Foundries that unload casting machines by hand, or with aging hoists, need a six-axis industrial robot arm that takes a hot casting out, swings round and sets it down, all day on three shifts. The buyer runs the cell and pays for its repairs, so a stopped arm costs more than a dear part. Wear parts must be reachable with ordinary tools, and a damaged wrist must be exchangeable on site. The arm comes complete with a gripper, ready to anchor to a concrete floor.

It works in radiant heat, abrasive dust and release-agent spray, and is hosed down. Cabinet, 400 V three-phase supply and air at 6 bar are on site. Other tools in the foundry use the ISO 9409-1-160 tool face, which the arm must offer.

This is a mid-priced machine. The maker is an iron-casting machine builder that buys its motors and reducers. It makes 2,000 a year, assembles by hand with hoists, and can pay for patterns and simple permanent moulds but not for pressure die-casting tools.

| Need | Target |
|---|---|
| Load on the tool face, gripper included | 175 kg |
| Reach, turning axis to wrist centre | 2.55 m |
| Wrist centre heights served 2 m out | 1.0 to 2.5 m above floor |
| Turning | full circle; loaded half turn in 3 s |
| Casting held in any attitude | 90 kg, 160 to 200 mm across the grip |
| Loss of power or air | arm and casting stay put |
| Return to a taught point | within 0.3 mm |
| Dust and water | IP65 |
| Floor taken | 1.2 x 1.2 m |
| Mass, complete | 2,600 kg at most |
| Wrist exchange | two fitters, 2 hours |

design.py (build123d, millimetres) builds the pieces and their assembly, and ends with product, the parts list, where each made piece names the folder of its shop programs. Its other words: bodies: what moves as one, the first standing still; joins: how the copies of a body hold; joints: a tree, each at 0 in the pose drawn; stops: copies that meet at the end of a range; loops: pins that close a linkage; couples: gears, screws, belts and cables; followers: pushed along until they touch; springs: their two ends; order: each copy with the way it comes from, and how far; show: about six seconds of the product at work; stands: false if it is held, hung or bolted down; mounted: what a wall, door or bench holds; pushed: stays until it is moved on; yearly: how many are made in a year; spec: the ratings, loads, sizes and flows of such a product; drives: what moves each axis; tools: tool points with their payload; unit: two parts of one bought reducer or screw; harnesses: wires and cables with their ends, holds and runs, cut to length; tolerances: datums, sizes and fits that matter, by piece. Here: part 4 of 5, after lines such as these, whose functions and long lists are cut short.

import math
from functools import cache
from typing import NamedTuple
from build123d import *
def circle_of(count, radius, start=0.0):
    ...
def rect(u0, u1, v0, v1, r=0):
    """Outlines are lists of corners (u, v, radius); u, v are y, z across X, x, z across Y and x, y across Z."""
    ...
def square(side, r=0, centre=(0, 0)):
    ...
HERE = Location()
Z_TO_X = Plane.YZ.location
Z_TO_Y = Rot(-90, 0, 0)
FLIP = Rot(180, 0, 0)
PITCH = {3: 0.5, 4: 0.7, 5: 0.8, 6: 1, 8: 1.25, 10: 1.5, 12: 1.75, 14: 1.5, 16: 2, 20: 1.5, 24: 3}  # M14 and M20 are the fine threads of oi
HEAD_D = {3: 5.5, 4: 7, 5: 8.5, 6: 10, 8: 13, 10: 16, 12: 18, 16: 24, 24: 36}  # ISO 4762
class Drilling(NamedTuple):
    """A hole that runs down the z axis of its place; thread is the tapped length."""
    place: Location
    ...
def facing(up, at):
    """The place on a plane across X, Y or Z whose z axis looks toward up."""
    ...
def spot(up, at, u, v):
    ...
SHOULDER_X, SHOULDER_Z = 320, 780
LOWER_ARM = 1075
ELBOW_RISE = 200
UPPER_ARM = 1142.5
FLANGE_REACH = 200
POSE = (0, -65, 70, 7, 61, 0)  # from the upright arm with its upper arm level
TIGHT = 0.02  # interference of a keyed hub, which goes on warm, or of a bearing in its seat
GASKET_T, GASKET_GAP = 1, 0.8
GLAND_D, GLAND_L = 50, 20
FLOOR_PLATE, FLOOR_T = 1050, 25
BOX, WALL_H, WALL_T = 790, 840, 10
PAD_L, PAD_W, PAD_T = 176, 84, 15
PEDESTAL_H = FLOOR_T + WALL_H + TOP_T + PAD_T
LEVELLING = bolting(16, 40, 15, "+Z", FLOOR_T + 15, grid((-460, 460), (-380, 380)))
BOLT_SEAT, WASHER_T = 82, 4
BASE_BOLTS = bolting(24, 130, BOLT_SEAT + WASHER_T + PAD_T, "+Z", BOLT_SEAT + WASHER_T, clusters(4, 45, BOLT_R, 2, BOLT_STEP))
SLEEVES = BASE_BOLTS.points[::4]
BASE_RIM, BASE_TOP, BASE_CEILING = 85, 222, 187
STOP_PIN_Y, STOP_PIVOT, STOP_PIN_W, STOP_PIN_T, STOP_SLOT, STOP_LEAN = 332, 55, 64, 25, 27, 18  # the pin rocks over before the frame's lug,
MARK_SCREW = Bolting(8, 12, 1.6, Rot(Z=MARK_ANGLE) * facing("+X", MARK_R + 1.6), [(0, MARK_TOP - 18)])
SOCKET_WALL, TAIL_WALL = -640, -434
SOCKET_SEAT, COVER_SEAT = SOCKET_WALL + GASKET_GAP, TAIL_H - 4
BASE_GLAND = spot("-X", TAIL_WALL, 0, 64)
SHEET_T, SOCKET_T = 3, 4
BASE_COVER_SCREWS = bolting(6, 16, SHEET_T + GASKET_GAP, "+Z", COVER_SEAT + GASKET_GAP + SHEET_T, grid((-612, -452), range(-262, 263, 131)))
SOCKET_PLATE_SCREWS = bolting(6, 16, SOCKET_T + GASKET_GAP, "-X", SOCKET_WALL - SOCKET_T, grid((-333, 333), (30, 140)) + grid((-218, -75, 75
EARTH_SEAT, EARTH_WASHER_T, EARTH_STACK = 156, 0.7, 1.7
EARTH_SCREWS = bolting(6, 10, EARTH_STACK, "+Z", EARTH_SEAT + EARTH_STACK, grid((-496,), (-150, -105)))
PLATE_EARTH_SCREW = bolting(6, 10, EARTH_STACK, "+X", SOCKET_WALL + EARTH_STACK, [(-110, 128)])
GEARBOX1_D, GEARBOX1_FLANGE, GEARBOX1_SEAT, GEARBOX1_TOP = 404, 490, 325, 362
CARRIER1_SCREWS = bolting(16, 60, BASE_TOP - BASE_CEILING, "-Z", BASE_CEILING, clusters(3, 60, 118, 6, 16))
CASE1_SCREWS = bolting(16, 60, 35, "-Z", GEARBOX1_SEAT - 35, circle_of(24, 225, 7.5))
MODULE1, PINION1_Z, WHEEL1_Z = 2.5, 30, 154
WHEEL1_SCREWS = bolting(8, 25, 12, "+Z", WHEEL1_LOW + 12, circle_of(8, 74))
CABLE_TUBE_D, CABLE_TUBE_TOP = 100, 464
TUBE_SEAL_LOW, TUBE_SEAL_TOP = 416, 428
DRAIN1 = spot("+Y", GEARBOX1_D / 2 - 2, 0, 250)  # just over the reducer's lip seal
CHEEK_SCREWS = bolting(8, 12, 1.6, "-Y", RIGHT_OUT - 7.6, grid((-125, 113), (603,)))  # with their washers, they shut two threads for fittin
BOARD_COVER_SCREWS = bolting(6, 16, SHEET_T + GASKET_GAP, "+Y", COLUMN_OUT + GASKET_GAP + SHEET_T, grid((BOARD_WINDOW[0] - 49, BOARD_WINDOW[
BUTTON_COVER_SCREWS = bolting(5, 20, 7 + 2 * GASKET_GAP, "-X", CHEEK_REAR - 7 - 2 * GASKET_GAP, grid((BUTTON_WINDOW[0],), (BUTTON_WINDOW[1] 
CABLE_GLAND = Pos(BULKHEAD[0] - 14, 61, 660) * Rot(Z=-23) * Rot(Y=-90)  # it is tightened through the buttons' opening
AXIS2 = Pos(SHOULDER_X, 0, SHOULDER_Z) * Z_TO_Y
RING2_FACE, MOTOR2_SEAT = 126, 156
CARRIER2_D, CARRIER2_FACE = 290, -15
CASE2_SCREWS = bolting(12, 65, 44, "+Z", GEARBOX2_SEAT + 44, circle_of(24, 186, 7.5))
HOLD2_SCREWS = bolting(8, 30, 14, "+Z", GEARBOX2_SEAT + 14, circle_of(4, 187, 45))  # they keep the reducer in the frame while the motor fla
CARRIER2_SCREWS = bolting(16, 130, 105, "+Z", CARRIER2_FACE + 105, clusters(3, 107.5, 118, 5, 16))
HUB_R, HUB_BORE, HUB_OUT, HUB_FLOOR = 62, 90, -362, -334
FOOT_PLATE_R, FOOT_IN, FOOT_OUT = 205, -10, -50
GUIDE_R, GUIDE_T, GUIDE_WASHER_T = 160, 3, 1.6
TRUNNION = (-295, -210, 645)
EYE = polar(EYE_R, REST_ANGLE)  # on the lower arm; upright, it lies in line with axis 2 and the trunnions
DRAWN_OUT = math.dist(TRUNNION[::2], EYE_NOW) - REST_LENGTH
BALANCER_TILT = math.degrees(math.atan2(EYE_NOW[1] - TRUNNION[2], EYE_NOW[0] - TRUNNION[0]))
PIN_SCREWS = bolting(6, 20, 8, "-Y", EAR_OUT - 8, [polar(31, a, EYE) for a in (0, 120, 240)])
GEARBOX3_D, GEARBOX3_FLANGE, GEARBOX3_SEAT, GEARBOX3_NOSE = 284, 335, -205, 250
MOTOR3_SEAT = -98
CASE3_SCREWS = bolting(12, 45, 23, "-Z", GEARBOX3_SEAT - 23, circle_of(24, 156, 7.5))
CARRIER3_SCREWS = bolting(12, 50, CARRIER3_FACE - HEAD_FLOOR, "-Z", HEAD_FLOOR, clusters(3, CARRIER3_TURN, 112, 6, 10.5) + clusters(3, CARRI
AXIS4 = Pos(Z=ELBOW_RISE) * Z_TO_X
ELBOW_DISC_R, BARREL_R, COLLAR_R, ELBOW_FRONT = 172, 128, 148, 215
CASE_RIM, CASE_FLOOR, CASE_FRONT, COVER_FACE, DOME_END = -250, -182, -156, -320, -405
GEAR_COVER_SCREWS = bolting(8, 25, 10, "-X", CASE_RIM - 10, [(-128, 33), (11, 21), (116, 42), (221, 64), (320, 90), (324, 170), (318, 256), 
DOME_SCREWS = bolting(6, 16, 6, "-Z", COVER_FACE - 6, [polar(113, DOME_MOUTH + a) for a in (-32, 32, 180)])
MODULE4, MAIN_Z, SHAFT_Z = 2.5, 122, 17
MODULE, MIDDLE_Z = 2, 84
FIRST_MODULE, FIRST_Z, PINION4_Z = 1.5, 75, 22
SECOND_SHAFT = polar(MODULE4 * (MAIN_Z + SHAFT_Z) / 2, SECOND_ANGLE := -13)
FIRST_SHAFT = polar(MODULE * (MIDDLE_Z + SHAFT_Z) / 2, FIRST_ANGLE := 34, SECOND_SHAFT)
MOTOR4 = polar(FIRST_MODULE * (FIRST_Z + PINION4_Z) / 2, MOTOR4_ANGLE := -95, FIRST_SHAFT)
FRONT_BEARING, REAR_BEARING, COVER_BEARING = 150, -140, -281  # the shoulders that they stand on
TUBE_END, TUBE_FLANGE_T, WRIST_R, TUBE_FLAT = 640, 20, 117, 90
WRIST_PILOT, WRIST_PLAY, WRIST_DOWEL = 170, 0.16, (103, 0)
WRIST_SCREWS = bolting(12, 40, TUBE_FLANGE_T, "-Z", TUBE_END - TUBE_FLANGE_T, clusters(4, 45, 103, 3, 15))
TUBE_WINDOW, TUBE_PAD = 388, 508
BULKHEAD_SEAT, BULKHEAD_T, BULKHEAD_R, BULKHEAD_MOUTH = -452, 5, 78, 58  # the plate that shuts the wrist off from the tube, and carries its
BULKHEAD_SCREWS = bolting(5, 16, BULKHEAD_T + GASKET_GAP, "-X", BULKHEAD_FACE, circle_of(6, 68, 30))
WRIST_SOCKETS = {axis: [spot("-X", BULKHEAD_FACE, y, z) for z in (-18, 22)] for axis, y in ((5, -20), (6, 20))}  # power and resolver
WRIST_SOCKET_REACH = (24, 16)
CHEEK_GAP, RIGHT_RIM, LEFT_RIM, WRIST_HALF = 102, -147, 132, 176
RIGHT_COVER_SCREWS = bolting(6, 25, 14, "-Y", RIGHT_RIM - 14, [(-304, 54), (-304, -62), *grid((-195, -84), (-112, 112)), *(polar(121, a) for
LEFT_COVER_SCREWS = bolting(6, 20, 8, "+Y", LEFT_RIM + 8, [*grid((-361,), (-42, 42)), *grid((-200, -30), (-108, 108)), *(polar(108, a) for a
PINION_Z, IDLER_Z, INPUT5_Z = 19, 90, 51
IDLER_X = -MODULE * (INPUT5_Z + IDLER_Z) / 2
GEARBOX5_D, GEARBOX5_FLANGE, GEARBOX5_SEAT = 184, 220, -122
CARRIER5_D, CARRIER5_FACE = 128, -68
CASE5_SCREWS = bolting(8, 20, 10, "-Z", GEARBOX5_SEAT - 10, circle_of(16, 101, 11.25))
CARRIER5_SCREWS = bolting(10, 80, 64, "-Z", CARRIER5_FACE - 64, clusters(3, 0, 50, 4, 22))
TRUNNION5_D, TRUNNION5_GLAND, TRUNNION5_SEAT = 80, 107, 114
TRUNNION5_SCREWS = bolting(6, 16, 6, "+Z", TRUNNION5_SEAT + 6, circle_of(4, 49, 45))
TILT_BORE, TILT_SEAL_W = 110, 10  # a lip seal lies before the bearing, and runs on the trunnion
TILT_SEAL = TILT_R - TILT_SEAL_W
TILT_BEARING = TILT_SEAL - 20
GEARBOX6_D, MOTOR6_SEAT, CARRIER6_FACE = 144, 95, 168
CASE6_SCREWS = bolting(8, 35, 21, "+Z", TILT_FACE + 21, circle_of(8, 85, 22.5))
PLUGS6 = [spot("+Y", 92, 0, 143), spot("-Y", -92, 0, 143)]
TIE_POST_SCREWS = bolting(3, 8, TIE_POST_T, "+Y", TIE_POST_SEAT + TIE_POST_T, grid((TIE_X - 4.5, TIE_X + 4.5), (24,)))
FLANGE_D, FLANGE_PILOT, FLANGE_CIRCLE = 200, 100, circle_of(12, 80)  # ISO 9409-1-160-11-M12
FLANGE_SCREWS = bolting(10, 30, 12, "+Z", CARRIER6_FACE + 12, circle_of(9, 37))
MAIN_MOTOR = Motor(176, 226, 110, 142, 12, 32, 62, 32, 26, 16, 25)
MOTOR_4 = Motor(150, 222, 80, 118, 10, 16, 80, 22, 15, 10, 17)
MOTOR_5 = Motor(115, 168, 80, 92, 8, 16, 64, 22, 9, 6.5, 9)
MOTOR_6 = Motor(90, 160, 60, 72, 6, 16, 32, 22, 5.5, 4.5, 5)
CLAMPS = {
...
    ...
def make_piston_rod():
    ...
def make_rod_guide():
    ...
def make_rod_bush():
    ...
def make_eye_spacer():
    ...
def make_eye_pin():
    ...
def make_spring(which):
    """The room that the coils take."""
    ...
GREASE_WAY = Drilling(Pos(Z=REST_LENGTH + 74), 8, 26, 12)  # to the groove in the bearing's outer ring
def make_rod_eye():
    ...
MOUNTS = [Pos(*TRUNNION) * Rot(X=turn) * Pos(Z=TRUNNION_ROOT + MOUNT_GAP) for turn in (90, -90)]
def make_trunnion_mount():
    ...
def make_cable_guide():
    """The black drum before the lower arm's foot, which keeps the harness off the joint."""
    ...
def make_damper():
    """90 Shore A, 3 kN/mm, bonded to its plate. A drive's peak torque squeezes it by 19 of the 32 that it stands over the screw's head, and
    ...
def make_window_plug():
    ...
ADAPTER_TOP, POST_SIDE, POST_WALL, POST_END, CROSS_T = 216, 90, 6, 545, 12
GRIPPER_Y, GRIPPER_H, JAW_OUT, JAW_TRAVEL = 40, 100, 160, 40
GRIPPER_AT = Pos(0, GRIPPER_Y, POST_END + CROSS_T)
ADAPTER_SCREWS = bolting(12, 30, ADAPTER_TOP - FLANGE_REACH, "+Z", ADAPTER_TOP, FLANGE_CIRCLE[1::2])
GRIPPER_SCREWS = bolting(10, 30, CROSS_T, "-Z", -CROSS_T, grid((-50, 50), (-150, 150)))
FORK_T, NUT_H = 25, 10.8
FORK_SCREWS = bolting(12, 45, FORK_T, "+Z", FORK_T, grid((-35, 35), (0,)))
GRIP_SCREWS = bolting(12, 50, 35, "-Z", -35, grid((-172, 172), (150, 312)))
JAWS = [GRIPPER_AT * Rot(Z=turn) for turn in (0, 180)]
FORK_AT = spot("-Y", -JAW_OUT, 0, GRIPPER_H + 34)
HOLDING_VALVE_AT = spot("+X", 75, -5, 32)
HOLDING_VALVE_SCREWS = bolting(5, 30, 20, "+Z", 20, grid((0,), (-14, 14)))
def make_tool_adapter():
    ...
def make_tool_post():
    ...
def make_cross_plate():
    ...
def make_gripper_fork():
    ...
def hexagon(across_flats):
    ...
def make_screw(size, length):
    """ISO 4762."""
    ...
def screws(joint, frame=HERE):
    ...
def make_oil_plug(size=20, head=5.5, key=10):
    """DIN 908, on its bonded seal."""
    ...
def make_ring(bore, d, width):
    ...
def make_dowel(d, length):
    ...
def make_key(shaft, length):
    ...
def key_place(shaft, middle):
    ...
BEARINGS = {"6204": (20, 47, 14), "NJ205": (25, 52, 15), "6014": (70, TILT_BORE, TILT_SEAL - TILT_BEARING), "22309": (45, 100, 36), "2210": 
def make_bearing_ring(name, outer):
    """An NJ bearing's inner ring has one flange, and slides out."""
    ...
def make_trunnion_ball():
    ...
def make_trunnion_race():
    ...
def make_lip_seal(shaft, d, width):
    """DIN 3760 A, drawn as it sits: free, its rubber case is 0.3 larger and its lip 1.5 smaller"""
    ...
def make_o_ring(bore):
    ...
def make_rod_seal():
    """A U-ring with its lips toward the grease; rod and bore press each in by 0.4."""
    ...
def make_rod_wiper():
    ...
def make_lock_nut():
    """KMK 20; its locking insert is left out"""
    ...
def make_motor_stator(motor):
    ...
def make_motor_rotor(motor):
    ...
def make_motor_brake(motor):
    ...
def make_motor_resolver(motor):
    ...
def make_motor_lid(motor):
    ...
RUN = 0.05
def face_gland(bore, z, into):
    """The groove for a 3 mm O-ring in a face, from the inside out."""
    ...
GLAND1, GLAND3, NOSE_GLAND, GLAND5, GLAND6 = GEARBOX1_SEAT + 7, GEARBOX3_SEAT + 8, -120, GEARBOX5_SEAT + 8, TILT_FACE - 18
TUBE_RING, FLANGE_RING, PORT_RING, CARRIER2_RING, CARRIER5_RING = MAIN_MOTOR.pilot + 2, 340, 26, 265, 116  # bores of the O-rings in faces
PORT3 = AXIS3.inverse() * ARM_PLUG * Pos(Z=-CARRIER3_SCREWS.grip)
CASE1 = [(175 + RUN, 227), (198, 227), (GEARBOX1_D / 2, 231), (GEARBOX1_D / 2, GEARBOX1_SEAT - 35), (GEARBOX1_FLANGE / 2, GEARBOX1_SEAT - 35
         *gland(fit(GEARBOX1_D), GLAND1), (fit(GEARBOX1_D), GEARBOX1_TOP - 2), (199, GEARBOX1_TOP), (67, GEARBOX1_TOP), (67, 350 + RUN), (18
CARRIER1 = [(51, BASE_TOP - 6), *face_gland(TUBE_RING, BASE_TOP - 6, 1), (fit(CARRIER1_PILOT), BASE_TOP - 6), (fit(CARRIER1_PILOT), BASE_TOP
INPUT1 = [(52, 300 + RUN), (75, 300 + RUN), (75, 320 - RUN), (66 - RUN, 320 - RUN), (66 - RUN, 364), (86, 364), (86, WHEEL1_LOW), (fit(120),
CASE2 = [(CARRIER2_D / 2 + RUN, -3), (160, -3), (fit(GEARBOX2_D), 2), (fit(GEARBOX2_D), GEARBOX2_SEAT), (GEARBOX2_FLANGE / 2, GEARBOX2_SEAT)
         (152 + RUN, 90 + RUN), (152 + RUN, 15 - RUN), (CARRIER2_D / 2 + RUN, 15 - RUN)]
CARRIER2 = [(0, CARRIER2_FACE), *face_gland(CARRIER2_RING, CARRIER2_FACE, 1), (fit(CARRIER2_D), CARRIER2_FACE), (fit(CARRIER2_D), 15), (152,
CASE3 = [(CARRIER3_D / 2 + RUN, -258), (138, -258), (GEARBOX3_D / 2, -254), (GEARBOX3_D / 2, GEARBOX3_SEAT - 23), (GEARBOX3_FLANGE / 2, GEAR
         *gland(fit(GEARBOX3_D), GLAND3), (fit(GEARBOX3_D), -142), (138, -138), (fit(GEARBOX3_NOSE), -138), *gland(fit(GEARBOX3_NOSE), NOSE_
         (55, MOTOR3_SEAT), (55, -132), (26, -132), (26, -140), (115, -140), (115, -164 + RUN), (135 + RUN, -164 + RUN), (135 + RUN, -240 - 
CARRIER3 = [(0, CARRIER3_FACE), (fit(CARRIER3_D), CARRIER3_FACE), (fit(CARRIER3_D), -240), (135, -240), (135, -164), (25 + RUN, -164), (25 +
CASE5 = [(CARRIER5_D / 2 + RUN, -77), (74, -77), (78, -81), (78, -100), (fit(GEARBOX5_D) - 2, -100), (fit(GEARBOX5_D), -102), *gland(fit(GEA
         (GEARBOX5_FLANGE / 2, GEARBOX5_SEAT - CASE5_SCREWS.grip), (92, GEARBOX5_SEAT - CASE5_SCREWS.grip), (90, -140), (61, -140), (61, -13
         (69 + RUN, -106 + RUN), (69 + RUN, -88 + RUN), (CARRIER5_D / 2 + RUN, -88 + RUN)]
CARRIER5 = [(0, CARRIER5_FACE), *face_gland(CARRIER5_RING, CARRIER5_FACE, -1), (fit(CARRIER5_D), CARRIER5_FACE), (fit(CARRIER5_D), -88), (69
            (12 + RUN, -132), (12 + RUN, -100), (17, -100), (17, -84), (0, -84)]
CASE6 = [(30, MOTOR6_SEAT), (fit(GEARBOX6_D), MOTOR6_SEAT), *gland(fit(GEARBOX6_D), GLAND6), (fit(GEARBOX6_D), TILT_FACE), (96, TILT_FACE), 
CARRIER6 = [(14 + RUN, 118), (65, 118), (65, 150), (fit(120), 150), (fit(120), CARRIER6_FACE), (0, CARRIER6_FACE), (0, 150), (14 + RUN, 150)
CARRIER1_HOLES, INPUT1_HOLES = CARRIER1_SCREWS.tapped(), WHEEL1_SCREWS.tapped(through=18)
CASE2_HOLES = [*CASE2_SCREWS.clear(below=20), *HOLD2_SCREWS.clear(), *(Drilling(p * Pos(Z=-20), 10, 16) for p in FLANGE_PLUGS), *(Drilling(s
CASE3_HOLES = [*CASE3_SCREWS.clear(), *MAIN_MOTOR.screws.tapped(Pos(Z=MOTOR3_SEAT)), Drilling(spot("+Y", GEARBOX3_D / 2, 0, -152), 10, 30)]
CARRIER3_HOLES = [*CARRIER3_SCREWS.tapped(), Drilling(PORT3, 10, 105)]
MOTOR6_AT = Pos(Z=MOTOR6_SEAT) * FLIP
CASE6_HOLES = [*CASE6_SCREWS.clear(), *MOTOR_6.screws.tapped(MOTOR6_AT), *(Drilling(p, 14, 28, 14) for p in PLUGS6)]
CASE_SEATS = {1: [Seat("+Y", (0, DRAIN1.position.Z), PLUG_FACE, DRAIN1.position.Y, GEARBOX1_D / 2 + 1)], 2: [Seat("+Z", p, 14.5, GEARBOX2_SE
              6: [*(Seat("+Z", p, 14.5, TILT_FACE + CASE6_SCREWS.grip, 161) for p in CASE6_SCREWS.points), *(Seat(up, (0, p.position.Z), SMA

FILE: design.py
REDUCERS = {1: ((CASE1, [*CASE1_SCREWS.clear(), Drilling(DRAIN1, 20, 16, 14)]), (CARRIER1, CARRIER1_HOLES)), 2: ((CASE2, CASE2_HOLES), (CARRIER2, CARRIER2_SCREWS.clear())), 3: ((CASE3, CASE3_HOLES), (CARRIER3, CARRIER3_HOLES)),
            5: ((CASE5, CASE5_SCREWS.clear()), (CARRIER5, CARRIER5_SCREWS.clear())), 6: ((CASE6, CASE6_HOLES), (CARRIER6, FLANGE_SCREWS.tapped()))}
REDUCTION = {1: 37, 2: 249, 3: 241, 5: 69, 6: 129}


def make_reducer_case(axis):
    with BuildPart() as case:
        add(revolved(*REDUCERS[axis][0]))
        if axis in CASE_SEATS:
            milled(CASE_SEATS[axis])
    return case.part


def make_reducer_carrier(axis):
    with BuildPart() as carrier:
        add(revolved(*REDUCERS[axis][1]))
        if axis == 3:
            turned(face_gland(PORT_RING, 0, -1), PORT3, Mode.SUBTRACT)
    return carrier.part


def make_input_sleeve():
    return revolved(INPUT1, INPUT1_HOLES)


@cache
def make_input_gear(motor, d, length):
    """A reducer's sun gear, keyed on the motor's shaft."""
    top = motor.keyed - motor.reach
    with BuildPart() as gear:
        turned([(0, top - length), (d / 2, top - length), (d / 2, top), (motor.shaft / 2, top), (motor.shaft / 2, -motor.reach - 1), (0, -motor.reach - 1)])
        keyway(motor.shaft, -motor.reach, top)
    return gear.part


def make_input_shaft():
    with BuildPart() as shaft:
        turned([(0, -164), (8 + TIGHT / 2, -164), (8 + TIGHT / 2, -142), (12, -142), (12, -100 + RUN), (16, -100 + RUN), (16, -84 - RUN), (0, -84 - RUN)])
        prism("X", 0, 10, rect(-2.5, 2.5, -162, -144, 2.5))
    return shaft.part


def make_power_socket():
    with BuildPart() as socket:
        prism("Z", 0, 5, rect(-70, 70, -22, 22, 4))
        prism("Z", -16, 28, rect(-55, 55, -17, 17, 4))
        prism("Z", 12, 28, rect(-52, 52, -14, 14, 2), mode=Mode.SUBTRACT)
        drilled(POWER_SOCKET_SCREWS.clear(spot("-X", SOCKET_WALL - SOCKET_T, *POWER_SOCKET).inverse()))
    return socket.part


def make_signal_socket():
    with BuildPart() as socket:
        turned([(0, -12), (10, -12), (10, 1), (11.5, 1), (11.5, 24), (9, 24), (9, 10), (0, 10)])
        prism("Z", 0, SIGNAL_SOCKET_SCREWS.grip, square(36, 4))
        drilled(SIGNAL_SOCKET_SCREWS.clear())
    return socket.part


@cache
def make_bulkhead_socket(d, reach):
    with BuildPart() as socket:
        turned([(0, -10), (10, -10), (10, 1), (d / 2, 1), (d / 2, reach), (d / 2 - 2, reach), (d / 2 - 2, reach - 2), (0, reach - 2)])
        prism("Z", 0, 5, hexagon(25))
    return socket.part


def make_air_inlet():
    with BuildPart() as inlet:
        turned(ring(8, 20, -20, 22))
        prism("Z", 0, 8, hexagon(27))
        rod("Z", (0, 0), 8, 0, 8, Mode.SUBTRACT)
    return inlet.part


def make_inlet_nut():
    return cut_plate(Plate(6, hexagon(27), [(0, 0, 20)]))


@cache
def make_grip_screw():
    """The teeth of its carbide face bite into a casting's skin."""
    r, length = GRIP_SCREWS.size / 2, GRIP_SCREWS.length
    with BuildPart() as screw:
        turned([(0, -length), (r - 0.5, -length), (r, 0.5 - length), (r, 0), (0, 0)])
        prism("Z", 0, 10.5, hexagon(17))
        with Locations((0, 0, 10.5)), GridLocations(4, 4, 3, 3):
            Cone(1.8, 0.2, 1.5, align=(Align.CENTER, Align.CENTER, Align.MIN))
    return screw.part


def make_cable_gland(bundle):
    """Split, so that it closes round the finished harness; four screws swell its rubber in the wall.
    Inside them a field 34 across has a hole for each cable and core; these are drawn as one hole for the bundle"""
    with BuildPart() as body:
        turned([(bundle / 2, -GLAND_L), (GLAND_D / 2 - 1, -GLAND_L), (GLAND_D / 2, 1 - GLAND_L), (GLAND_D / 2, 0), (GLAND_D / 2 + 2, 0), (GLAND_D / 2 + 2, 3), (bundle / 2, 3)])
        for p in circle_of(4, 21, 45):
            rod("Z", p, HEAD_D[4], 3, 7)
    return body.part


def make_grease_nipple():
    return revolved([(0, -9), (4, -9), (4, -1), (3, -1), (0.8, -3.5), (0, -3.5)])


@cache
def make_grip_nut():
    """ISO 4032 M12; it locks a grip screw where it is set."""
    with BuildPart() as nut:
        prism("Z", 0, NUT_H, hexagon(18))
        turned([(6, 0), (8.5, 0), (11, 1.45), (11, NUT_H - 1.45), (8.5, NUT_H), (6, NUT_H)], mode=Mode.INTERSECT)
    return nut.part


def make_blanking_cap():
    with BuildPart() as cap:
        prism("Z", 0, 6, rect(-21, 21, -34, 34, 4), (0, 1.5))
        for side in (-1, 1):  # the legs that snap behind the plate
            prism("Y", -24.5, 24.5, [(side * x, z, 0) for x, z in ((14.9, 0), (15.9, 0), (15.9, -SOCKET_T - 0.1), (16.5, -SOCKET_T - 0.1), (15.5, -8), (14.9, -8))])
    return cap.part


def make_clamp(name):
    """A rubber-lined ring on a spacer, with an M8 thread in its foot."""
    clamp = CLAMPS[name]
    with BuildPart() as part:
        prism("Z", 0, clamp.stand, hexagon(13))
        rod("X", (0, clamp.stand), clamp.bore + 8, -10, 10)
        rod("X", (0, clamp.stand), clamp.bore, -10, 10, Mode.SUBTRACT)
        if clamp.grip:
            rod("Z", (0, 0), 8, 0, 14, Mode.SUBTRACT)
        else:
            rod("Z", (0, 0), 8, -10, 0)
    return part.part


def make_valve():
    with BuildPart() as valve:
        prism("Z", 0, VALVE_SCREWS.grip, rect(-52, 52, -24, 24, 3))
        prism("Z", 4, 30, rect(-88, -52, -15, 15, 3))  # the two solenoids
        drilled(VALVE_SCREWS.clear())
    return valve.part


def make_holding_valve():
    with BuildPart() as valve:
        prism("Z", 0, HOLDING_VALVE_SCREWS.grip, rect(-28, 28, -21, 21, 3))
        drilled(HOLDING_VALVE_SCREWS.clear())
    return valve.part


def make_distributor():
    with BuildPart() as box:
        prism("Z", 0, DISTRIBUTOR_SCREWS.grip, rect(-112, 112, -17, 17, 5), (0, 2))
        drilled(DISTRIBUTOR_SCREWS.clear())
    return box.part


JAW_RAIL = [(-40, 60, 0), (40, 60, 0), (40, 82, 0), (25, 82, 0), (25, GRIPPER_H + 2, 0), (-25, GRIPPER_H + 2, 0), (-25, 82, 0), (-40, 82, 0)]
GRIPPER_HOLES = [*GRIPPER_SCREWS.tapped(), *HOLDING_VALVE_SCREWS.tapped(HOLDING_VALVE_AT)]


def make_gripper_body():
    with BuildPart() as body:
        prism("Z", 0, GRIPPER_H, rect(-75, 75, -185, 185, 8), (0, 3))
        for side in (-1, 1):
            prism("Y", side * (JAW_OUT - 90 - JAW_TRAVEL), side * JAW_OUT, inset(JAW_RAIL, -RUN), mode=Mode.SUBTRACT)
            rod("X", (side * 90, 32), 50, -82, 82)  # cylinder caps
        drilled(GRIPPER_HOLES)
    return body.part


def make_gripper_jaw():
    with BuildPart() as jaw:
        prism("Y", -JAW_OUT, 90 - JAW_OUT, JAW_RAIL)
        prism("Y", -JAW_OUT, 60 - JAW_OUT, rect(-60, 60, GRIPPER_H + 1, GRIPPER_H + 64, 4))
        drilled(FORK_SCREWS.tapped(FORK_AT))
    return jaw.part


# ---------------------------------------------------------------- where the links stand

BASE = Pos(Z=PEDESTAL_H)
FRAME = BASE * Rot(Z=POSE[0])
ARM = FRAME * Pos(SHOULDER_X, 0, SHOULDER_Z) * Rot(Y=POSE[1])
ELBOW = ARM * Pos(Z=LOWER_ARM) * Rot(Y=POSE[2])
WRIST = ELBOW * Pos(UPPER_ARM, 0, ELBOW_RISE) * Rot(X=POSE[3])
TUBE = ELBOW * AXIS4 * Rot(Z=POSE[3])
TILT = WRIST * Rot(Y=POSE[4])
TOOL = TILT * Z_TO_X * Rot(Z=POSE[5])
BALANCER = FRAME * Pos(*TRUNNION) * Rot(Y=90 - BALANCER_TILT)
ROD = BALANCER * Pos(Z=DRAWN_OUT)
JOINT2, JOINT3, JOINT4, JOINT5, JOINT6 = FRAME * AXIS2, ELBOW * Z_TO_Y, ELBOW * AXIS4, WRIST * Z_TO_Y, TILT * Z_TO_X
MOTORS = {1: MAIN_MOTOR, 2: MAIN_MOTOR, 3: MAIN_MOTOR, 4: MOTOR_4, 5: MOTOR_5, 6: MOTOR_6}
STATORS = {1: FRAME * MOTOR1_AT, 2: JOINT2 * Pos(Z=MOTOR2_SEAT) * Rot(Z=90), 3: JOINT3 * Pos(Z=MOTOR3_SEAT), 4: ELBOW * MOTOR4_AT * Rot(Z=-90), 5: WRIST * MOTOR5_AT * Rot(Z=180), 6: JOINT6 * MOTOR6_AT}
SECOND_TURN = meshed(POSE[3], MAIN_Z, SECOND_ANGLE, SHAFT_Z)
FIRST_TURN = meshed(SECOND_TURN, MIDDLE_Z, FIRST_ANGLE, SHAFT_Z)
IDLER_TURN = meshed(0, INPUT5_Z, 180, IDLER_Z)
SECOND, FIRST = JOINT4 * Pos(*SECOND_SHAFT) * Rot(Z=SECOND_TURN), JOINT4 * Pos(*FIRST_SHAFT) * Rot(Z=FIRST_TURN)
IDLER_AT = JOINT5 * Pos(IDLER_X, 0, RIGHT_RIM) * Rot(Z=IDLER_TURN) * FLIP
ROTORS = {**STATORS, 1: STATORS[1] * Rot(Z=meshed(0, WHEEL1_Z, 90, PINION1_Z)), 4: ELBOW * MOTOR4_AT * Rot(Z=meshed(FIRST_TURN, FIRST_Z, MOTOR4_ANGLE, PINION4_Z)),
          5: WRIST * MOTOR5_AT * Rot(Z=meshed(IDLER_TURN, IDLER_Z, 180, PINION_Z))}
MAIN_AXES = (1, 2, 3)
EYE_AT = ARM * spot("-Y", TRUNNION[1], *EYE)
SEATS_6204 = [FIRST * Pos(Z=CASE_FLOOR), FIRST * Pos(Z=COVER_BEARING), IDLER_AT]
SEATS_NJ205 = [SECOND * Pos(Z=CASE_FLOOR), SECOND * Pos(Z=COVER_BEARING + BEARINGS["NJ205"][2]) * FLIP]
OIL_PLUGS = [*(FRAME * p for p in FRAME_PLUGS), *(JOINT2 * p for p in FLANGE_PLUGS), ARM * ARM_PLUG, ELBOW * ELBOW_PLUG, *(ELBOW * p for p in COVER_PLUGS), *(WRIST * p for p in WRIST_PLUGS), FRAME * DRAIN1]
DAMPERS = [*(FRAME * place for place in FRAME_DAMPERS), *(ARM * place for place in ARM_DAMPERS)]
NIPPLES = [ROD * GREASE_WAY.place, BALANCER * BUSH_GREASE_WAY.place]
EARTHS = [place * Pos(Z=-EARTH_STACK) for place in EARTH_SCREWS.places(BASE) + PLATE_EARTH_SCREW.places(BASE)]
MEASURING_AT = FRAME * BOARD_COVER_AT * Pos(Z=STANDOFF_H)
BRAKE_BOARD_AT = FRAME * BUTTON_PLATE_AT * Pos(Z=STANDOFF_H)
STANDOFFS = [place * Pos(x, y, -STANDOFF_H) for place, board in ((MEASURING_AT, MEASURING_BOARD), (BRAKE_BOARD_AT, BRAKE_BOARD)) for x, y, _ in board.holes]
CLAMP_SEATS = {name: {"base": BASE, "frame": FRAME, "lower arm": ARM, "elbow": ELBOW, "tube": TUBE, "wrist": WRIST, "tool": TOOL}[c.link] * c.seat for name, c in CLAMPS.items()}


def on_socket_plate(place):
    return BASE * spot("-X", SOCKET_WALL - SOCKET_T, *place)


if __name__ == "__main__":
    assembly = Compound(children=[
        HERE * make_floor_plate(),  # Floor plate-1
        *[Rot(Z=90 * k) * spot("-Y", WALL_T - BOX / 2, -BOX / 2, FLOOR_T) * make_pedestal_wall() for k in range(4)],  # Pedestal wall
        Pos(Z=FLOOR_T + WALL_H) * make_top_plate(),  # Top plate-1
        *[BASE * foot * Pos(Z=-PAD_T) * make_pedestal_pad() for foot in FEET],  # Pedestal pad
        *screws(LEVELLING),  # Levelling screw
        *[BASE * Pos(*p, -PAD_T) * make_guide_sleeve() for p in SLEEVES],  # Guide sleeve
        BASE * make_base(),  # Base-1
        BASE * STOP_PIN_AT * facing("-Y", STOP_PIN_T / 2) * make_stop_pin(),  # Stop pin-1
        BASE * STOP_AXLE.place * Pos(Z=-1) * FLIP * make_dowel(STOP_AXLE.d, 70),  # Stop axle-1
        MARK_SCREW.places(BASE)[0] * FLIP * make_ring(8.4, 16, MARK_SCREW.grip),  # Mark washer-1
        *screws(MARK_SCREW, BASE),  # Mark screw
        *[BASE * Pos(*p, BOLT_SEAT) * make_ring(25, 44, WASHER_T) for p in BASE_BOLTS.points],  # Base washer
        *screws(BASE_BOLTS, BASE),  # Base bolt
        BASE * Pos(Z=COVER_SEAT) * make_base_gasket(),  # Base gasket-1
        BASE * Pos(Z=COVER_SEAT + GASKET_GAP) * make_base_cover(),  # Base cover-1

        *screws(BASE_COVER_SCREWS, BASE),  # Base cover screw
        *[place * Pos(Z=EARTH_STACK) * make_screw(EARTH_SCREWS.size, EARTH_SCREWS.length) for place in EARTHS],  # Earth screw
        *[place * make_ring(6.4, 11, EARTH_WASHER_T) for place in EARTHS],  # Earth washer
        BASE * BASE_GLAND * make_cable_gland(20),  # Base gland-1
        BASE * SOCKET_PLATE_AT * Pos(Z=SOCKET_T) * make_socket_gasket(),  # Socket gasket-1
        BASE * SOCKET_PLATE_AT * make_socket_plate(),  # Socket plate-1
        *screws(SOCKET_PLATE_SCREWS, BASE),  # Socket plate screw
        on_socket_plate(POWER_SOCKET) * make_power_socket(),  # Power socket-1
        *screws(POWER_SOCKET_SCREWS, BASE),  # Power socket screw
        *[on_socket_plate(p) * make_signal_socket() for p in SIGNAL_SOCKETS],  # Signal socket
        *[screw for p in SIGNAL_SOCKETS for screw in screws(SIGNAL_SOCKET_SCREWS, on_socket_plate(p))],  # Signal socket screw
        on_socket_plate(AIR_INLET) * make_air_inlet(),  # Air inlet-1
        on_socket_plate(AIR_INLET) * Pos(Z=-SOCKET_T - 6) * make_inlet_nut(),  # Inlet nut-1
        *[on_socket_plate(p) * make_blanking_cap() for p in SPARE_SOCKETS],  # Blanking cap
        BASE * make_cable_tube(),  # Cable tube-1
        BASE * make_tube_hood(),  # Tube hood-1
        BASE * make_reducer_carrier(1),  # Gearbox 1 carrier-1
        *screws(CARRIER1_SCREWS, BASE),  # Carrier 1 screw
        FRAME * make_reducer_case(1),  # Gearbox 1 case-1
        *screws(CASE1_SCREWS, FRAME),  # Case 1 screw
        FRAME * make_input_sleeve(),  # Gearbox 1 input-1
        FRAME * make_centre_wheel(),  # Centre wheel-1
        *screws(WHEEL1_SCREWS, FRAME),  # Centre wheel screw
        ROTORS[1] * make_axis_1_pinion(),  # Axis 1 pinion-1
        FRAME * make_frame(),  # Frame-1
        *[place * FLIP * make_ring(8.4, 16, CHEEK_SCREWS.grip) for place in CHEEK_SCREWS.places(FRAME)],  # Cheek washer
        *screws(CHEEK_SCREWS, FRAME),  # Cheek screw
        FRAME * Pos(Z=TUBE_SEAL_TOP) * FLIP * make_lip_seal(CABLE_TUBE_D, 125, TUBE_SEAL_TOP - TUBE_SEAL_LOW),  # Cable tube seal-1
        *[STATORS[k] * make_motor_stator(MAIN_MOTOR) for k in MAIN_AXES],  # Main motor stator
        *[ROTORS[k] * make_motor_rotor(MAIN_MOTOR) for k in MAIN_AXES],  # Main motor rotor
        *[STATORS[k] * make_motor_brake(MAIN_MOTOR) for k in MAIN_AXES],  # Main motor brake
        *[STATORS[k] * make_motor_resolver(MAIN_MOTOR) for k in MAIN_AXES],  # Main motor resolver
        *[STATORS[k] * make_motor_lid(MAIN_MOTOR) for k in MAIN_AXES],  # Main motor lid
        *[screw for k in MAIN_AXES for screw in screws(MAIN_MOTOR.screws, STATORS[k])],  # Main motor screw
        *[place * Pos(Z=1.2) * make_o_ring(TUBE_RING) for place in (*(STATORS[k] for k in MAIN_AXES), BASE * Pos(Z=BASE_TOP - 6))],  # Large O-ring
        FRAME * Pos(Z=GLAND1) * make_o_ring(GEARBOX1_D - 5),  # Case 1 O-ring-1
        JOINT2 * Pos(Z=RING2_FACE - 1.2) * make_o_ring(FLANGE_RING),  # Case 2 O-ring-1
        JOINT3 * Pos(Z=GLAND3) * make_o_ring(GEARBOX3_D - 5),  # Case 3 O-ring-1
        JOINT3 * Pos(Z=NOSE_GLAND) * make_o_ring(GEARBOX3_NOSE - 5),  # Nose O-ring-1
        ARM * AXIS3 * PORT3 * Pos(Z=-1.2) * make_o_ring(PORT_RING),  # Port O-ring-1
        JOINT5 * Pos(Z=GLAND5) * make_o_ring(GEARBOX5_D - 5),  # Case 5 O-ring-1
        JOINT6 * Pos(Z=GLAND6) * make_o_ring(GEARBOX6_D - 5),  # Case 6 O-ring-1
        JOINT2 * Pos(Z=CARRIER2_FACE + 1.2) * make_o_ring(CARRIER2_RING),  # Carrier 2 O-ring-1
        JOINT5 * Pos(Z=CARRIER5_FACE - 1.2) * make_o_ring(CARRIER5_RING),  # Carrier 5 O-ring-1
        STATORS[6] * Pos(Z=1.2) * make_o_ring(MOTOR_6.pilot + 2),  # Motor 6 O-ring-1
        *[STATORS[k] * Pos(Z=1.2) * make_o_ring(MOTOR_4.pilot + 2) for k in (4, 5)],  # Small O-ring
        *[place * make_oil_plug() for place in OIL_PLUGS],  # Oil plug
        *[JOINT6 * place * make_oil_plug(14, 4.5, 6) for place in PLUGS6],  # Small oil plug
        FRAME * CABLE_GLAND * make_cable_gland(19),  # Cable gland-1
        FRAME * BOARD_COVER_AT * Pos(Z=SHEET_T) * make_board_gasket(),  # Board gasket-1
        FRAME * BUTTON_PLATE_AT * Pos(Z=BUTTON_PLATE_BLANK.t) * make_button_gasket(),  # Button gasket-1
        FRAME * BOARD_COVER_AT * make_board_cover(),  # Board cover-1
        *screws(BOARD_COVER_SCREWS, FRAME),  # Board cover screw
        MEASURING_AT * make_measuring_board(),  # Measuring board-1
        FRAME * BUTTON_PLATE_AT * make_button_plate(),  # Button plate-1
        BRAKE_BOARD_AT * make_brake_board(),  # Brake board-1
        FRAME * BUTTON_PLATE_AT * Pos(Z=-GASKET_T) * make_button_pad(),  # Button pad-1
        FRAME * BUTTON_PLATE_AT * Pos(Z=-GASKET_GAP) * Rot(Y=180) * make_button_cap(),  # Button cap-1
        *screws(BUTTON_COVER_SCREWS, FRAME),  # Button cap screw
        *[place * make_ring(3, STANDOFF_D, STANDOFF_H) for place in STANDOFFS],  # Standoff
        *[place * Pos(Z=STANDOFF_H + BOARD_T) * make_screw(3, 8) for place in STANDOFFS],  # Board screw
        JOINT2 * make_reducer_case(2),  # Gearbox 2 case-1
        ARM * Z_TO_Y * make_reducer_carrier(2),  # Gearbox 2 carrier-1
        ROTORS[2] * make_input_gear(MAIN_MOTOR, 50, 84),  # Gearbox 2 input-1
        JOINT2 * make_motor_flange(),  # Motor flange-1
        *screws(CASE2_SCREWS, JOINT2),  # Case 2 screw
        *screws(HOLD2_SCREWS, JOINT2),  # Case 2 holding screw
        *screws(CARRIER2_SCREWS, ARM * Z_TO_Y),  # Carrier 2 screw
        ARM * make_lower_arm(),  # Lower arm-1
        JOINT2 * make_lower_arm_shaft(),  # Lower arm shaft-1
        JOINT2 * Pos(Z=HUB_OUT) * make_bearing_ring("2210", False),  # Arm bearing inner-1
        JOINT2 * Pos(Z=HUB_OUT) * make_bearing_ring("2210", True),  # Arm bearing outer-1
        ARM * facing("-Y", FOOT_OUT) * make_cable_guide(),  # Cable guide-1
        *[place * FLIP * make_ring(8.4, 16, GUIDE_WASHER_T) for place in GUIDE_SCREWS.places(ARM)],  # Cable guide washer
        *screws(GUIDE_SCREWS, ARM),  # Cable guide screw
        *[place * make_damper() for place in DAMPERS],  # Damper
        *[place * make_damper_plate() for place in DAMPERS],  # Damper plate
        *[screw for place in DAMPERS for screw in screws(DAMPER_SCREW, place)],  # Damper screw
        ARM * PIN_BORE.place * make_eye_pin(),  # Eye pin-1
        *screws(PIN_SCREWS, ARM),  # Eye pin screw
        *[EYE_AT * side * Pos(Z=18) * make_eye_spacer() for side in (HERE, FLIP)],  # Eye spacer
        *[EYE_AT * side * Pos(Z=23) * make_lip_seal(55, 100, 10) for side in (HERE, FLIP)],  # Eye seal
        EYE_AT * Pos(Z=-18) * make_bearing_ring("22309", False),  # Eye bearing inner-1
        EYE_AT * Pos(Z=-18) * make_bearing_ring("22309", True),  # Eye bearing outer-1
        BALANCER * make_balancer_housing(),  # Balancer housing-1
        BALANCER * Pos(Z=REAR_FACE - REAR_PLATE_BLANK.t) * make_rear_plate(),  # Rear plate-1
        *screws(REAR_PLATE_SCREWS, BALANCER),  # Rear plate screw
        BALANCER * Pos(Z=REAR_FACE - REAR_PLATE_BLANK.t) * FLIP * make_cap_gasket(),  # Cap gasket-1
        BALANCER * Pos(Z=REAR_FACE - REAR_PLATE_BLANK.t - GASKET_GAP) * FLIP * make_rear_cap(),  # Rear cap-1
        *screws(CAP_SCREWS, BALANCER),  # Rear cap screw
        BALANCER * make_rod_guide(),  # Rod guide-1
        *screws(SLEEVE_SCREWS, BALANCER),  # Rod guide screw
        *[BALANCER * Pos(Z=z) * Rot(Z=90) * make_rod_bush() for z in BUSHES],  # Rod bush
        BALANCER * Pos(Z=ROD_SEAL_AT) * make_rod_seal(),  # Rod seal-1
        BALANCER * Pos(Z=WIPER_AT) * make_rod_wiper(),  # Rod wiper-1
        ROD * make_piston(),  # Piston-1
        *screws(PISTON_SCREWS, ROD),  # Piston screw
        ROD * make_piston_rod(),  # Piston rod-1
        ROD * make_rod_eye(),  # Rod eye-1
        *[place * make_grease_nipple() for place in NIPPLES],  # Grease nipple
        ROD * Pos(Z=OUTER_SEATS[0]) * make_spring("outer"),  # Outer spring-1
        ROD * Pos(Z=INNER_SEATS[0]) * make_spring("inner"),  # Inner spring-1
        *[FRAME * place * make_trunnion_mount() for place in MOUNTS],  # Trunnion mount
        *[FRAME * place * Pos(Z=BALL_W / 2 - MOUNT_GAP) * make_trunnion_ball() for place in MOUNTS],  # Trunnion bearing inner
        *[FRAME * place * Pos(Z=BALL_W / 2 - MOUNT_GAP) * make_trunnion_race() for place in MOUNTS],  # Trunnion bearing outer
        *screws(MOUNT_SCREWS, FRAME),  # Mount screw
        ARM * AXIS3 * make_reducer_carrier(3),  # Gearbox 3 carrier-1
        JOINT3 * make_reducer_case(3),  # Gearbox 3 case-1
        ROTORS[3] * make_input_gear(MAIN_MOTOR, 50, 84),  # Gearbox 3 input-1
        *screws(CARRIER3_SCREWS, ARM * AXIS3),  # Carrier 3 screw
        *screws(CASE3_SCREWS, JOINT3),  # Case 3 screw
        ELBOW * make_elbow_housing(),  # Elbow housing-1
        ELBOW * make_gear_cover(),  # Gear cover-1
        ELBOW * GEAR_GASKET_AT * make_gear_cover_gasket(),  # Gear cover gasket-1
        *screws(GEAR_COVER_SCREWS, ELBOW),  # Gear cover screw
        *[ELBOW * spot("+X", CASE_RIM - 8, *p) * make_dowel(8, 24) for p in COVER_DOWELS],  # Cover dowel
        JOINT4 * make_cable_dome(),  # Cable dome-1
        *screws(DOME_SCREWS, JOINT4),  # Dome screw
        STATORS[4] * make_motor_stator(MOTOR_4),  # Motor 4 stator-1
        ROTORS[4] * make_motor_rotor(MOTOR_4),  # Motor 4 rotor-1
        STATORS[4] * make_motor_brake(MOTOR_4),  # Motor 4 brake-1
        STATORS[4] * make_motor_resolver(MOTOR_4),  # Motor 4 resolver-1
        STATORS[4] * make_motor_lid(MOTOR_4),  # Motor 4 lid-1
        *screws(MOTOR_4.screws, STATORS[4]),  # Motor 4 screw
        ROTORS[4] * Pos(Z=-MOTOR_4.reach) * make_axis_4_pinion(),  # Axis 4 pinion-1
        ROTORS[5] * Pos(Z=-MOTOR_5.reach) * make_motor_pinion(),  # Motor pinion-1
        FIRST * make_first_pinion_shaft(),  # First pinion shaft-1
        FIRST * make_first_wheel(),  # First wheel-1
        SECOND * make_second_pinion_shaft(),  # Second pinion shaft-1
        SECOND * make_middle_wheel(),  # Middle wheel-1
        FIRST * key_place(FIRST_WHEEL.bore, FIRST_KEY[0]) * make_key(FIRST_WHEEL.bore, FIRST_KEY[1]),  # Wheel key-1
        SECOND * key_place(MIDDLE_WHEEL.bore, SECOND_KEY[0]) * make_key(MIDDLE_WHEEL.bore, SECOND_KEY[1]),  # Middle key-1
        *[place * make_bearing_ring("6204", False) for place in SEATS_6204],  # Bearing 6204 inner
        *[place * make_bearing_ring("6204", True) for place in SEATS_6204],  # Bearing 6204 outer
        *[place * make_bearing_ring("NJ205", False) for place in SEATS_NJ205],  # Bearing NJ205 inner
        *[place * make_bearing_ring("NJ205", True) for place in SEATS_NJ205],  # Bearing NJ205 outer
        TUBE * make_upper_arm_tube(),  # Upper arm tube-1
        TUBE * make_main_wheel(),  # Main wheel-1
        TUBE * key_place(105, MAIN_KEY[0]) * make_key(105, MAIN_KEY[1]),  # Main key-1
        TUBE * Pos(Z=MAIN_WHEEL.z0 - 18) * make_lock_nut(),  # Lock nut-1
        TUBE * Pos(Z=REAR_BEARING) * make_bearing_spacer(),  # Bearing spacer-1
        TUBE * Pos(Z=FRONT_BEARING) * make_bearing_ring("32026", False),  # Front bearing inner-1
        TUBE * Pos(Z=FRONT_BEARING) * make_bearing_ring("32026", True),  # Front bearing outer-1
        TUBE * Pos(Z=REAR_BEARING - 38) * make_bearing_ring("32022", False),  # Rear bearing inner-1
        TUBE * Pos(Z=REAR_BEARING - 38) * make_bearing_ring("32022", True),  # Rear bearing outer-1
        JOINT4 * Pos(Z=ELBOW_FRONT - 2) * FLIP * make_lip_seal(170, 200, 15),  # Front seal-1
        JOINT4 * Pos(Z=-306) * make_lip_seal(95, 120, 12),  # Rear seal-1
        TUBE * spot("-X", -TUBE_FLAT, 0, TUBE_WINDOW) * make_window_plug(),  # Window plug-1
        *[place * make_clamp_pad() for place in (ARM * ARM_PAD, TUBE * TUBE_PAD_AT)],  # Clamp pad
        *screws(WRIST_SCREWS, TUBE),  # Wrist screw
        WRIST * make_wrist_fork(),  # Wrist fork-1
        TUBE * Pos(*WRIST_DOWEL, TUBE_END - 14) * make_dowel(8, 24),  # Wrist dowel-1
        WRIST * WRIST_GASKET_AT * make_wrist_gasket(),  # Wrist gasket-1
        WRIST * CABLE_GASKET_AT * make_cable_cover_gasket(),  # Cable cover gasket-1
        WRIST * BULKHEAD_AT * Pos(Z=BULKHEAD_T) * make_wrist_seal(),  # Wrist seal-1
        WRIST * BULKHEAD_AT * make_wrist_bulkhead(),  # Wrist bulkhead-1
        *screws(BULKHEAD_SCREWS, WRIST),  # Bulkhead screw
        *[WRIST * place * make_bulkhead_socket(23, WRIST_SOCKET_REACH[0]) for place, _ in WRIST_SOCKETS.values()],  # Wrist power socket
        *[WRIST * place * make_bulkhead_socket(12, WRIST_SOCKET_REACH[1]) for _, place in WRIST_SOCKETS.values()],  # Wrist signal socket
        WRIST * make_wrist_gear_cover(),  # Wrist gear cover-1
        *screws(RIGHT_COVER_SCREWS, WRIST),  # Wrist gear cover screw
        WRIST * make_wrist_cable_cover(),  # Wrist cable cover-1
        *screws(LEFT_COVER_SCREWS, WRIST),  # Wrist cable cover screw
        STATORS[5] * make_motor_stator(MOTOR_5),  # Motor 5 stator-1
        ROTORS[5] * make_motor_rotor(MOTOR_5),  # Motor 5 rotor-1
        STATORS[5] * make_motor_brake(MOTOR_5),  # Motor 5 brake-1
        STATORS[5] * make_motor_resolver(MOTOR_5),  # Motor 5 resolver-1
        STATORS[5] * make_motor_lid(MOTOR_5),  # Motor 5 lid-1
        *screws(MOTOR_5.screws, STATORS[5]),  # Motor 5 screw
        IDLER_AT * make_idler(),  # Idler-1
        IDLER_AT * make_idler_pin(),  # Idler pin-1
        JOINT5 * make_input_wheel(),  # Input wheel-1
        JOINT5 * make_input_shaft(),  # Gearbox 5 input-1
        JOINT5 * make_reducer_case(5),  # Gearbox 5 case-1
        TILT * Z_TO_Y * make_reducer_carrier(5),  # Gearbox 5 carrier-1
        *screws(CASE5_SCREWS, JOINT5),  # Case 5 screw
        *screws(CARRIER5_SCREWS, TILT * Z_TO_Y),  # Carrier 5 screw
        JOINT5 * make_wrist_trunnion(),  # Wrist trunnion-1
        *screws(TRUNNION5_SCREWS, JOINT5),  # Wrist trunnion screw
        JOINT5 * Pos(Z=TRUNNION5_GLAND) * make_o_ring(TRUNNION5_D - 5),  # Wrist trunnion O-ring-1
        JOINT5 * Pos(Z=TILT_BEARING) * make_bearing_ring("6014", False),  # Tilt bearing inner-1
        JOINT5 * Pos(Z=TILT_BEARING) * make_bearing_ring("6014", True),  # Tilt bearing outer-1
        JOINT5 * Pos(Z=TILT_SEAL) * make_lip_seal(2 * TRUNNION5_R, TILT_BORE, TILT_SEAL_W),  # Tilt seal-1
        TILT * make_tilt_body(),  # Tilt body-1
        STATORS[6] * make_motor_stator(MOTOR_6),  # Motor 6 stator-1
        ROTORS[6] * make_motor_rotor(MOTOR_6),  # Motor 6 rotor-1
        STATORS[6] * make_motor_brake(MOTOR_6),  # Motor 6 brake-1
        STATORS[6] * make_motor_resolver(MOTOR_6),  # Motor 6 resolver-1
        STATORS[6] * make_motor_lid(MOTOR_6),  # Motor 6 lid-1
        *screws(MOTOR_6.screws, STATORS[6]),  # Motor 6 screw
        TILT * make_tie_post(),  # Tie post-1
        *screws(TIE_POST_SCREWS, TILT),  # Tie post screw
        ROTORS[6] * make_input_gear(MOTOR_6, 28, 43),  # Gearbox 6 input-1
        JOINT6 * make_reducer_case(6),  # Gearbox 6 case-1
        TOOL * make_reducer_carrier(6),  # Gearbox 6 carrier-1
        *screws(CASE6_SCREWS, JOINT6),  # Case 6 screw
        TOOL * make_tool_flange(),  # Tool flange-1
        *screws(FLANGE_SCREWS, TOOL),  # Tool flange screw
        TOOL * Pos(*FLANGE_CIRCLE[0], FLANGE_REACH - 12) * make_dowel(12, 24),  # Flange dowel-1
        TOOL * make_tool_adapter(),  # Tool adapter-1
        *screws(ADAPTER_SCREWS, TOOL),  # Adapter screw
        TOOL * make_tool_post(),  # Tool post-1
        TOOL * GRIPPER_AT * Pos(Z=-CROSS_T) * make_cross_plate(),  # Cross plate-1
        TOOL * GRIPPER_AT * make_gripper_body(),  # Gripper body-1
        *screws(GRIPPER_SCREWS, TOOL * GRIPPER_AT),  # Gripper screw
        *[TOOL * jaw * make_gripper_jaw() for jaw in JAWS],  # Gripper jaw
        *[TOOL * jaw * FORK_AT * make_gripper_fork() for jaw in JAWS],  # Gripper fork
        *[screw for jaw in JAWS for screw in screws(FORK_SCREWS, TOOL * jaw * FORK_AT)],  # Gripper fork screw
        TOOL * GRIPPER_AT * HOLDING_VALVE_AT * make_holding_valve(),  # Holding valve-1
        *screws(HOLDING_VALVE_SCREWS, TOOL * GRIPPER_AT * HOLDING_VALVE_AT),  # Holding valve screw
        *[place * make_grip_screw() for jaw in JAWS for place in GRIP_SCREWS.places(TOOL * jaw * FORK_AT)],  # Grip screw
        *[place * Pos(Z=-GRIP_SCREWS.grip) * make_grip_nut() for jaw in JAWS for place in GRIP_SCREWS.places(TOOL * jaw * FORK_AT)],  # Grip nut
        ELBOW * make_valve_bracket(),  # Valve bracket-1
        *screws(BRACKET_SCREWS, ELBOW),  # Bracket screw
        ELBOW * VALVE_AT * make_valve(),  # Valve-1
        ELBOW * DISTRIBUTOR_AT * make_distributor(),  # Distributor-1
        *screws(VALVE_SCREWS, ELBOW * VALVE_AT),  # Valve screw
        *screws(DISTRIBUTOR_SCREWS, ELBOW * DISTRIBUTOR_AT),  # Valve screw
        CLAMP_SEATS["Base"] * make_clamp("Base"),  # Base clamp-1
        CLAMP_SEATS["Frame"] * make_clamp("Frame"),  # Frame clamp-1
        CLAMP_SEATS["Shoulder"] * make_clamp("Shoulder"),  # Shoulder clamp-1
        CLAMP_SEATS["Foot"] * make_clamp("Foot"),  # Foot clamp-1
        CLAMP_SEATS["Head"] * make_clamp("Head"),  # Head clamp-1
        CLAMP_SEATS["Head media"] * make_clamp("Head media"),  # Head media clamp-1
        CLAMP_SEATS["Elbow"] * make_clamp("Elbow"),  # Elbow clamp-1
        CLAMP_SEATS["Elbow media"] * make_clamp("Elbow media"),  # Elbow media clamp-1
        CLAMP_SEATS["Dome"] * make_clamp("Dome"),  # Dome clamp-1
        CLAMP_SEATS["Tube"] * make_clamp("Tube"),  # Tube clamp-1
        CLAMP_SEATS["Cheek"] * make_clamp("Cheek"),  # Cheek clamp-1
        CLAMP_SEATS["Hose"] * make_clamp("Hose"),  # Hose clamp-1
        CLAMP_SEATS["Wrist"] * make_clamp("Wrist"),  # Wrist clamp-1
        CLAMP_SEATS["Tool"] * make_clamp("Tool"),  # Tool clamp-1
        *screws(CLAMPS["Base"].screw, BASE),  # Base clamp screw
        *screws(CLAMPS["Frame"].screw, FRAME),  # Frame clamp screw
        *screws(CLAMPS["Foot"].screw, ARM),  # Foot clamp screw

        *screws(CLAMPS["Head"].screw, ARM),  # Head clamp screw
        *screws(CLAMPS["Head media"].screw, ARM),  # Head media clamp screw
        *screws(CLAMPS["Tube"].screw, TUBE),  # Tube clamp screw
    ])


# ---------------------------------------------------------------- the product


def point(place, x=0, y=0, z=0):
    return [round(c, 3) for c in (place * Pos(x, y, z)).position]


def way(place, direction):
    """One of a place's axes, such as "-Y", or a vector in it, in the product's frame."""
    local = getattr(Axis, direction[1]).direction * int(direction[0] + "1") if isinstance(direction, str) else direction
    return [round(c, 6) for c in (place * Pos(*local)).position - place.position]


def thread(d, pitch, z0, z1, male=True):
    return {"male": male, "d": d, "pitch": pitch, "from": [0, 0, z0], "to": [0, 0, z1]}


def threads(holes):
    return [{"male": False, "d": h.d, "pitch": PITCH[h.d], "from": point(h.place), "to": point(h.place, z=-h.thread)} for h in holes if h.thread]


ORANGE, BLACK, GREY = "#e2581c paint", "black paint", "#9a9c9e paint"
IRON, ALUMINIUM, MILD, SHEET, ALLOY, CASE_STEEL = "ductile iron", "aluminium A356", "mild steel S235", "steel DC01", "alloy steel 42CrMo4", "case-hardening steel 16MnCr5"
STRUCTURAL = "structural steel S355"
MADE = [
    (IRON, ORANGE, "Base, Frame, Lower arm, Elbow housing, Upper arm tube, Wrist fork, Tilt body, Balancer housing, Rod guide, Rod eye, Trunnion mount, Motor flange"),
    (IRON, "cast iron", "Piston"),
    (ALUMINIUM, ORANGE, "Gear cover, Cable dome, Wrist gear cover, Wrist cable cover, Button cap"),
    (MILD, BLACK, "Floor plate, Pedestal wall, Top plate, Pedestal pad, Tool adapter, Tool post, Cross plate, Gripper fork, Clamp pad"),
    (MILD, ORANGE, "Rear cap"),
    (STRUCTURAL, ORANGE, "Rear plate, Stop pin"),
    (MILD, "zinc steel", "Valve bracket, Tie post, Damper plate, Tube hood, Wrist bulkhead"),
    (SHEET, GREY, "Base cover, Socket plate"),
    (SHEET, ORANGE, "Board cover, Button plate"),
    (ALLOY, "steel", "Guide sleeve, Eye pin, Eye spacer, Idler pin, Wrist trunnion, Tool flange, Centre wheel, Bearing spacer"),
    (ALLOY, "chrome", "Piston rod, Cable tube"),
    (ALLOY, ORANGE, "Lower arm shaft"),
    (CASE_STEEL, "steel", "Axis 1 pinion, Axis 4 pinion, Motor pinion, First pinion shaft, First wheel, Second pinion shaft, Middle wheel, Main wheel, Idler, Input wheel"),
    ("phosphor bronze", "bronze", "Rod bush"),
    ("spring steel", "blackened steel", "Outer spring, Inner spring"),
    ("PA6-GF30", "black plastic", "Cable guide"),
    ("rubber NBR", "black rubber", "Damper, Window plug, Button pad, Gear cover gasket, Wrist gasket, Cable cover gasket, Board gasket, Button gasket, Wrist seal, Base gasket, Socket gasket, Cap gasket"),
    ("FR4", "green", "Measuring board, Brake board"),
]
SCREWS = {  # the bolting, and how often it occurs
    "Levelling screw": (LEVELLING, 1), "Base bolt": (BASE_BOLTS, 1), "Base cover screw": (BASE_COVER_SCREWS, 1), "Socket plate screw": (SOCKET_PLATE_SCREWS, 1), "Power socket screw": (POWER_SOCKET_SCREWS, 1),
    "Carrier 1 screw": (CARRIER1_SCREWS, 1), "Case 1 screw": (CASE1_SCREWS, 1), "Centre wheel screw": (WHEEL1_SCREWS, 1), "Main motor screw": (MAIN_MOTOR.screws, 3), "Board cover screw": (BOARD_COVER_SCREWS, 1),
    "Button cap screw": (BUTTON_COVER_SCREWS, 1), "Case 2 screw": (CASE2_SCREWS, 1), "Carrier 2 screw": (CARRIER2_SCREWS, 1), "Cable guide screw": (GUIDE_SCREWS, 1), "Damper screw": (DAMPER_SCREW, len(DAMPERS)),
    "Eye pin screw": (PIN_SCREWS, 1), "Rear plate screw": (REAR_PLATE_SCREWS, 1), "Rear cap screw": (CAP_SCREWS, 1), "Rod guide screw": (SLEEVE_SCREWS, 1), "Piston screw": (PISTON_SCREWS, 1),
    "Mount screw": (MOUNT_SCREWS, 1), "Carrier 3 screw": (CARRIER3_SCREWS, 1), "Case 3 screw": (CASE3_SCREWS, 1), "Gear cover screw": (GEAR_COVER_SCREWS, 1), "Dome screw": (DOME_SCREWS, 1),
    "Motor 4 screw": (MOTOR_4.screws, 1), "Wrist screw": (WRIST_SCREWS, 1), "Wrist gear cover screw": (RIGHT_COVER_SCREWS, 1), "Wrist cable cover screw": (LEFT_COVER_SCREWS, 1), "Motor 5 screw": (MOTOR_5.screws, 1),
    "Case 5 screw": (CASE5_SCREWS, 1), "Carrier 5 screw": (CARRIER5_SCREWS, 1), "Wrist trunnion screw": (TRUNNION5_SCREWS, 1), "Motor 6 screw": (MOTOR_6.screws, 1), "Case 6 screw": (CASE6_SCREWS, 1),
    "Tool flange screw": (FLANGE_SCREWS, 1), "Adapter screw": (ADAPTER_SCREWS, 1), "Gripper screw": (GRIPPER_SCREWS, 1), "Gripper fork screw": (FORK_SCREWS, 2),
    "Mark screw": (MARK_SCREW, 1), "Cheek screw": (CHEEK_SCREWS, 1), "Case 2 holding screw": (HOLD2_SCREWS, 1), "Tie post screw": (TIE_POST_SCREWS, 1), "Holding valve screw": (HOLDING_VALVE_SCREWS, 1),
    "Earth screw": (PLATE_EARTH_SCREW, len(EARTHS)), "Bulkhead screw": (BULKHEAD_SCREWS, 1), "Bracket screw": (BRACKET_SCREWS, 1), "Signal socket screw": (SIGNAL_SOCKET_SCREWS, 2), "Valve screw": (VALVE_SCREWS, 2),
    **{f"{name} clamp screw": (c.screw, 1) for name, c in CLAMPS.items() if c.grip},
}
COUNT = {**{name: len(joint.points) * times for name, (joint, times) in SCREWS.items()}, "Pedestal wall": 4, "Pedestal pad": 4, "Guide sleeve": 2, "Base washer": 8, "Cable guide washer": 3, "Blanking cap": 2, "Signal socket": 2, "Standoff": len(STANDOFFS),
         "Board screw": len(STANDOFFS), "Damper": len(DAMPERS), "Eye spacer": 2, "Eye seal": 2, "Rod bush": 2, "Trunnion mount": 2, "Cover dowel": 2, "Gripper jaw": 2,
         "Damper plate": len(DAMPERS), "Trunnion bearing inner": 2, "Trunnion bearing outer": 2, "Small oil plug": 2, "Cheek washer": 2, "Wrist power socket": 2, "Wrist signal socket": 2}
PAINTED_OVER = "Case 2, Case 3, Carrier 3, Main motor, Motor 4, Mount, Rear plate, Rear cap, Board cover, Button cap, Head media clamp, Gear cover, Dome, Wrist, Wrist gear cover, Wrist cable cover"  # screws under the top coat


def named(listing):
    """The copies in a listing: a piece's name stands for all its copies, Name-2 for one, Name-5..8 for several."""
    copies = []
    for item in listing.split(", "):
        name, _, numbers = item.rpartition("-")
        first, _, last = numbers.partition("..")
        copies += [f"{name}-{k}" for k in range(int(first), int(last or first) + 1)] if first.isdigit() else [f"{item}-{k + 1}" for k in range(COUNT.get(item, 1))]
    return copies


MOTOR_PARTS = {"stator": (0.6, ORANGE), "rotor": (0.24, "steel"), "brake": (0.12, "blackened steel"), "resolver": (0.01, "copper"), "lid": (0.03, ORANGE)}  # share of the mass, finish
MOTOR_NAMES = {1: ("Main motor", 1), 2: ("Main motor", 2), 3: ("Main motor", 3), 4: ("Motor 4", 1), 5: ("Motor 5", 1), 6: ("Motor 6", 1)}
REDUCER_SIZES = {1: (4900, 58, 84, 5), 2: (7000, 20, 46, 1), 3: (4900, 20, 32, 1), 5: (1300, 5, 7.5, 0.3), 6: (780, 5.5, 4, 0.2)}  # rated Nm, and kg of case, carrier and input
BEARING_NAMES = {"Bearing 6204": "BEARING 6204", "Bearing NJ205": "cylindrical roller bearing NJ 205 E, 25 x 52 x 15", "Tilt bearing": "sealed ball bearing 6014-2RS, 70 x 110 x 20", "Eye bearing": "spherical roller bearing 22309 E, 45 x 100 x 36",
                 "Front bearing": "taper roller bearing 32026 X, 130 x 200 x 45", "Rear bearing": "taper roller bearing 32022 X, 110 x 170 x 38",
                 "Arm bearing": "sealed spherical roller bearing BS2-2210-2RS, 50 x 90 x 28", "Trunnion bearing": "spherical plain bearing GE 50 UK-2RS, PTFE-lined and sealed, 50 x 75 x 35"}
SEAL_SIZES = {"Cable tube seal": "AS 100 x 125 x 12 with a dust lip", "Eye seal": "A 55 x 100 x 10", "Front seal": "A 170 x 200 x 15", "Rear seal": "A 95 x 120 x 12", "Tilt seal": "A 80 x 110 x 10 with a stainless spring"}
O_RINGS = {"Large": TUBE_RING, "Small": MOTOR_4.pilot + 2, "Motor 6": MOTOR_6.pilot + 2, "Case 1": GEARBOX1_D - 5, "Case 2": FLANGE_RING, "Case 3": GEARBOX3_D - 5, "Nose": GEARBOX3_NOSE - 5, "Port": PORT_RING, "Case 5": GEARBOX5_D - 5,
           "Case 6": GEARBOX6_D - 5, "Carrier 2": CARRIER2_RING, "Carrier 5": CARRIER5_RING, "Wrist trunnion": TRUNNION5_D - 5}
# Carbide teeth hold half of what presses them: 3700 N with air, 2.6 times what 115 kg ask in the fastest swing, and 1200 N on the springs alone
GRIPPER = "two-jaw parallel gripper, a pneumatic cylinder with a 1200 N closing spring for each jaw, stroke 40, 2500 N more at 6 bar"


def motor(axis, parts=MOTOR_PARTS):
    name, number = MOTOR_NAMES[axis]
    return ", ".join(f"{name} {part}-{number}" for part in parts)


def motor_screws(axis):
    name, number = MOTOR_NAMES[axis]
    return f"{name} screw-{4 * number - 3}..{4 * number}"
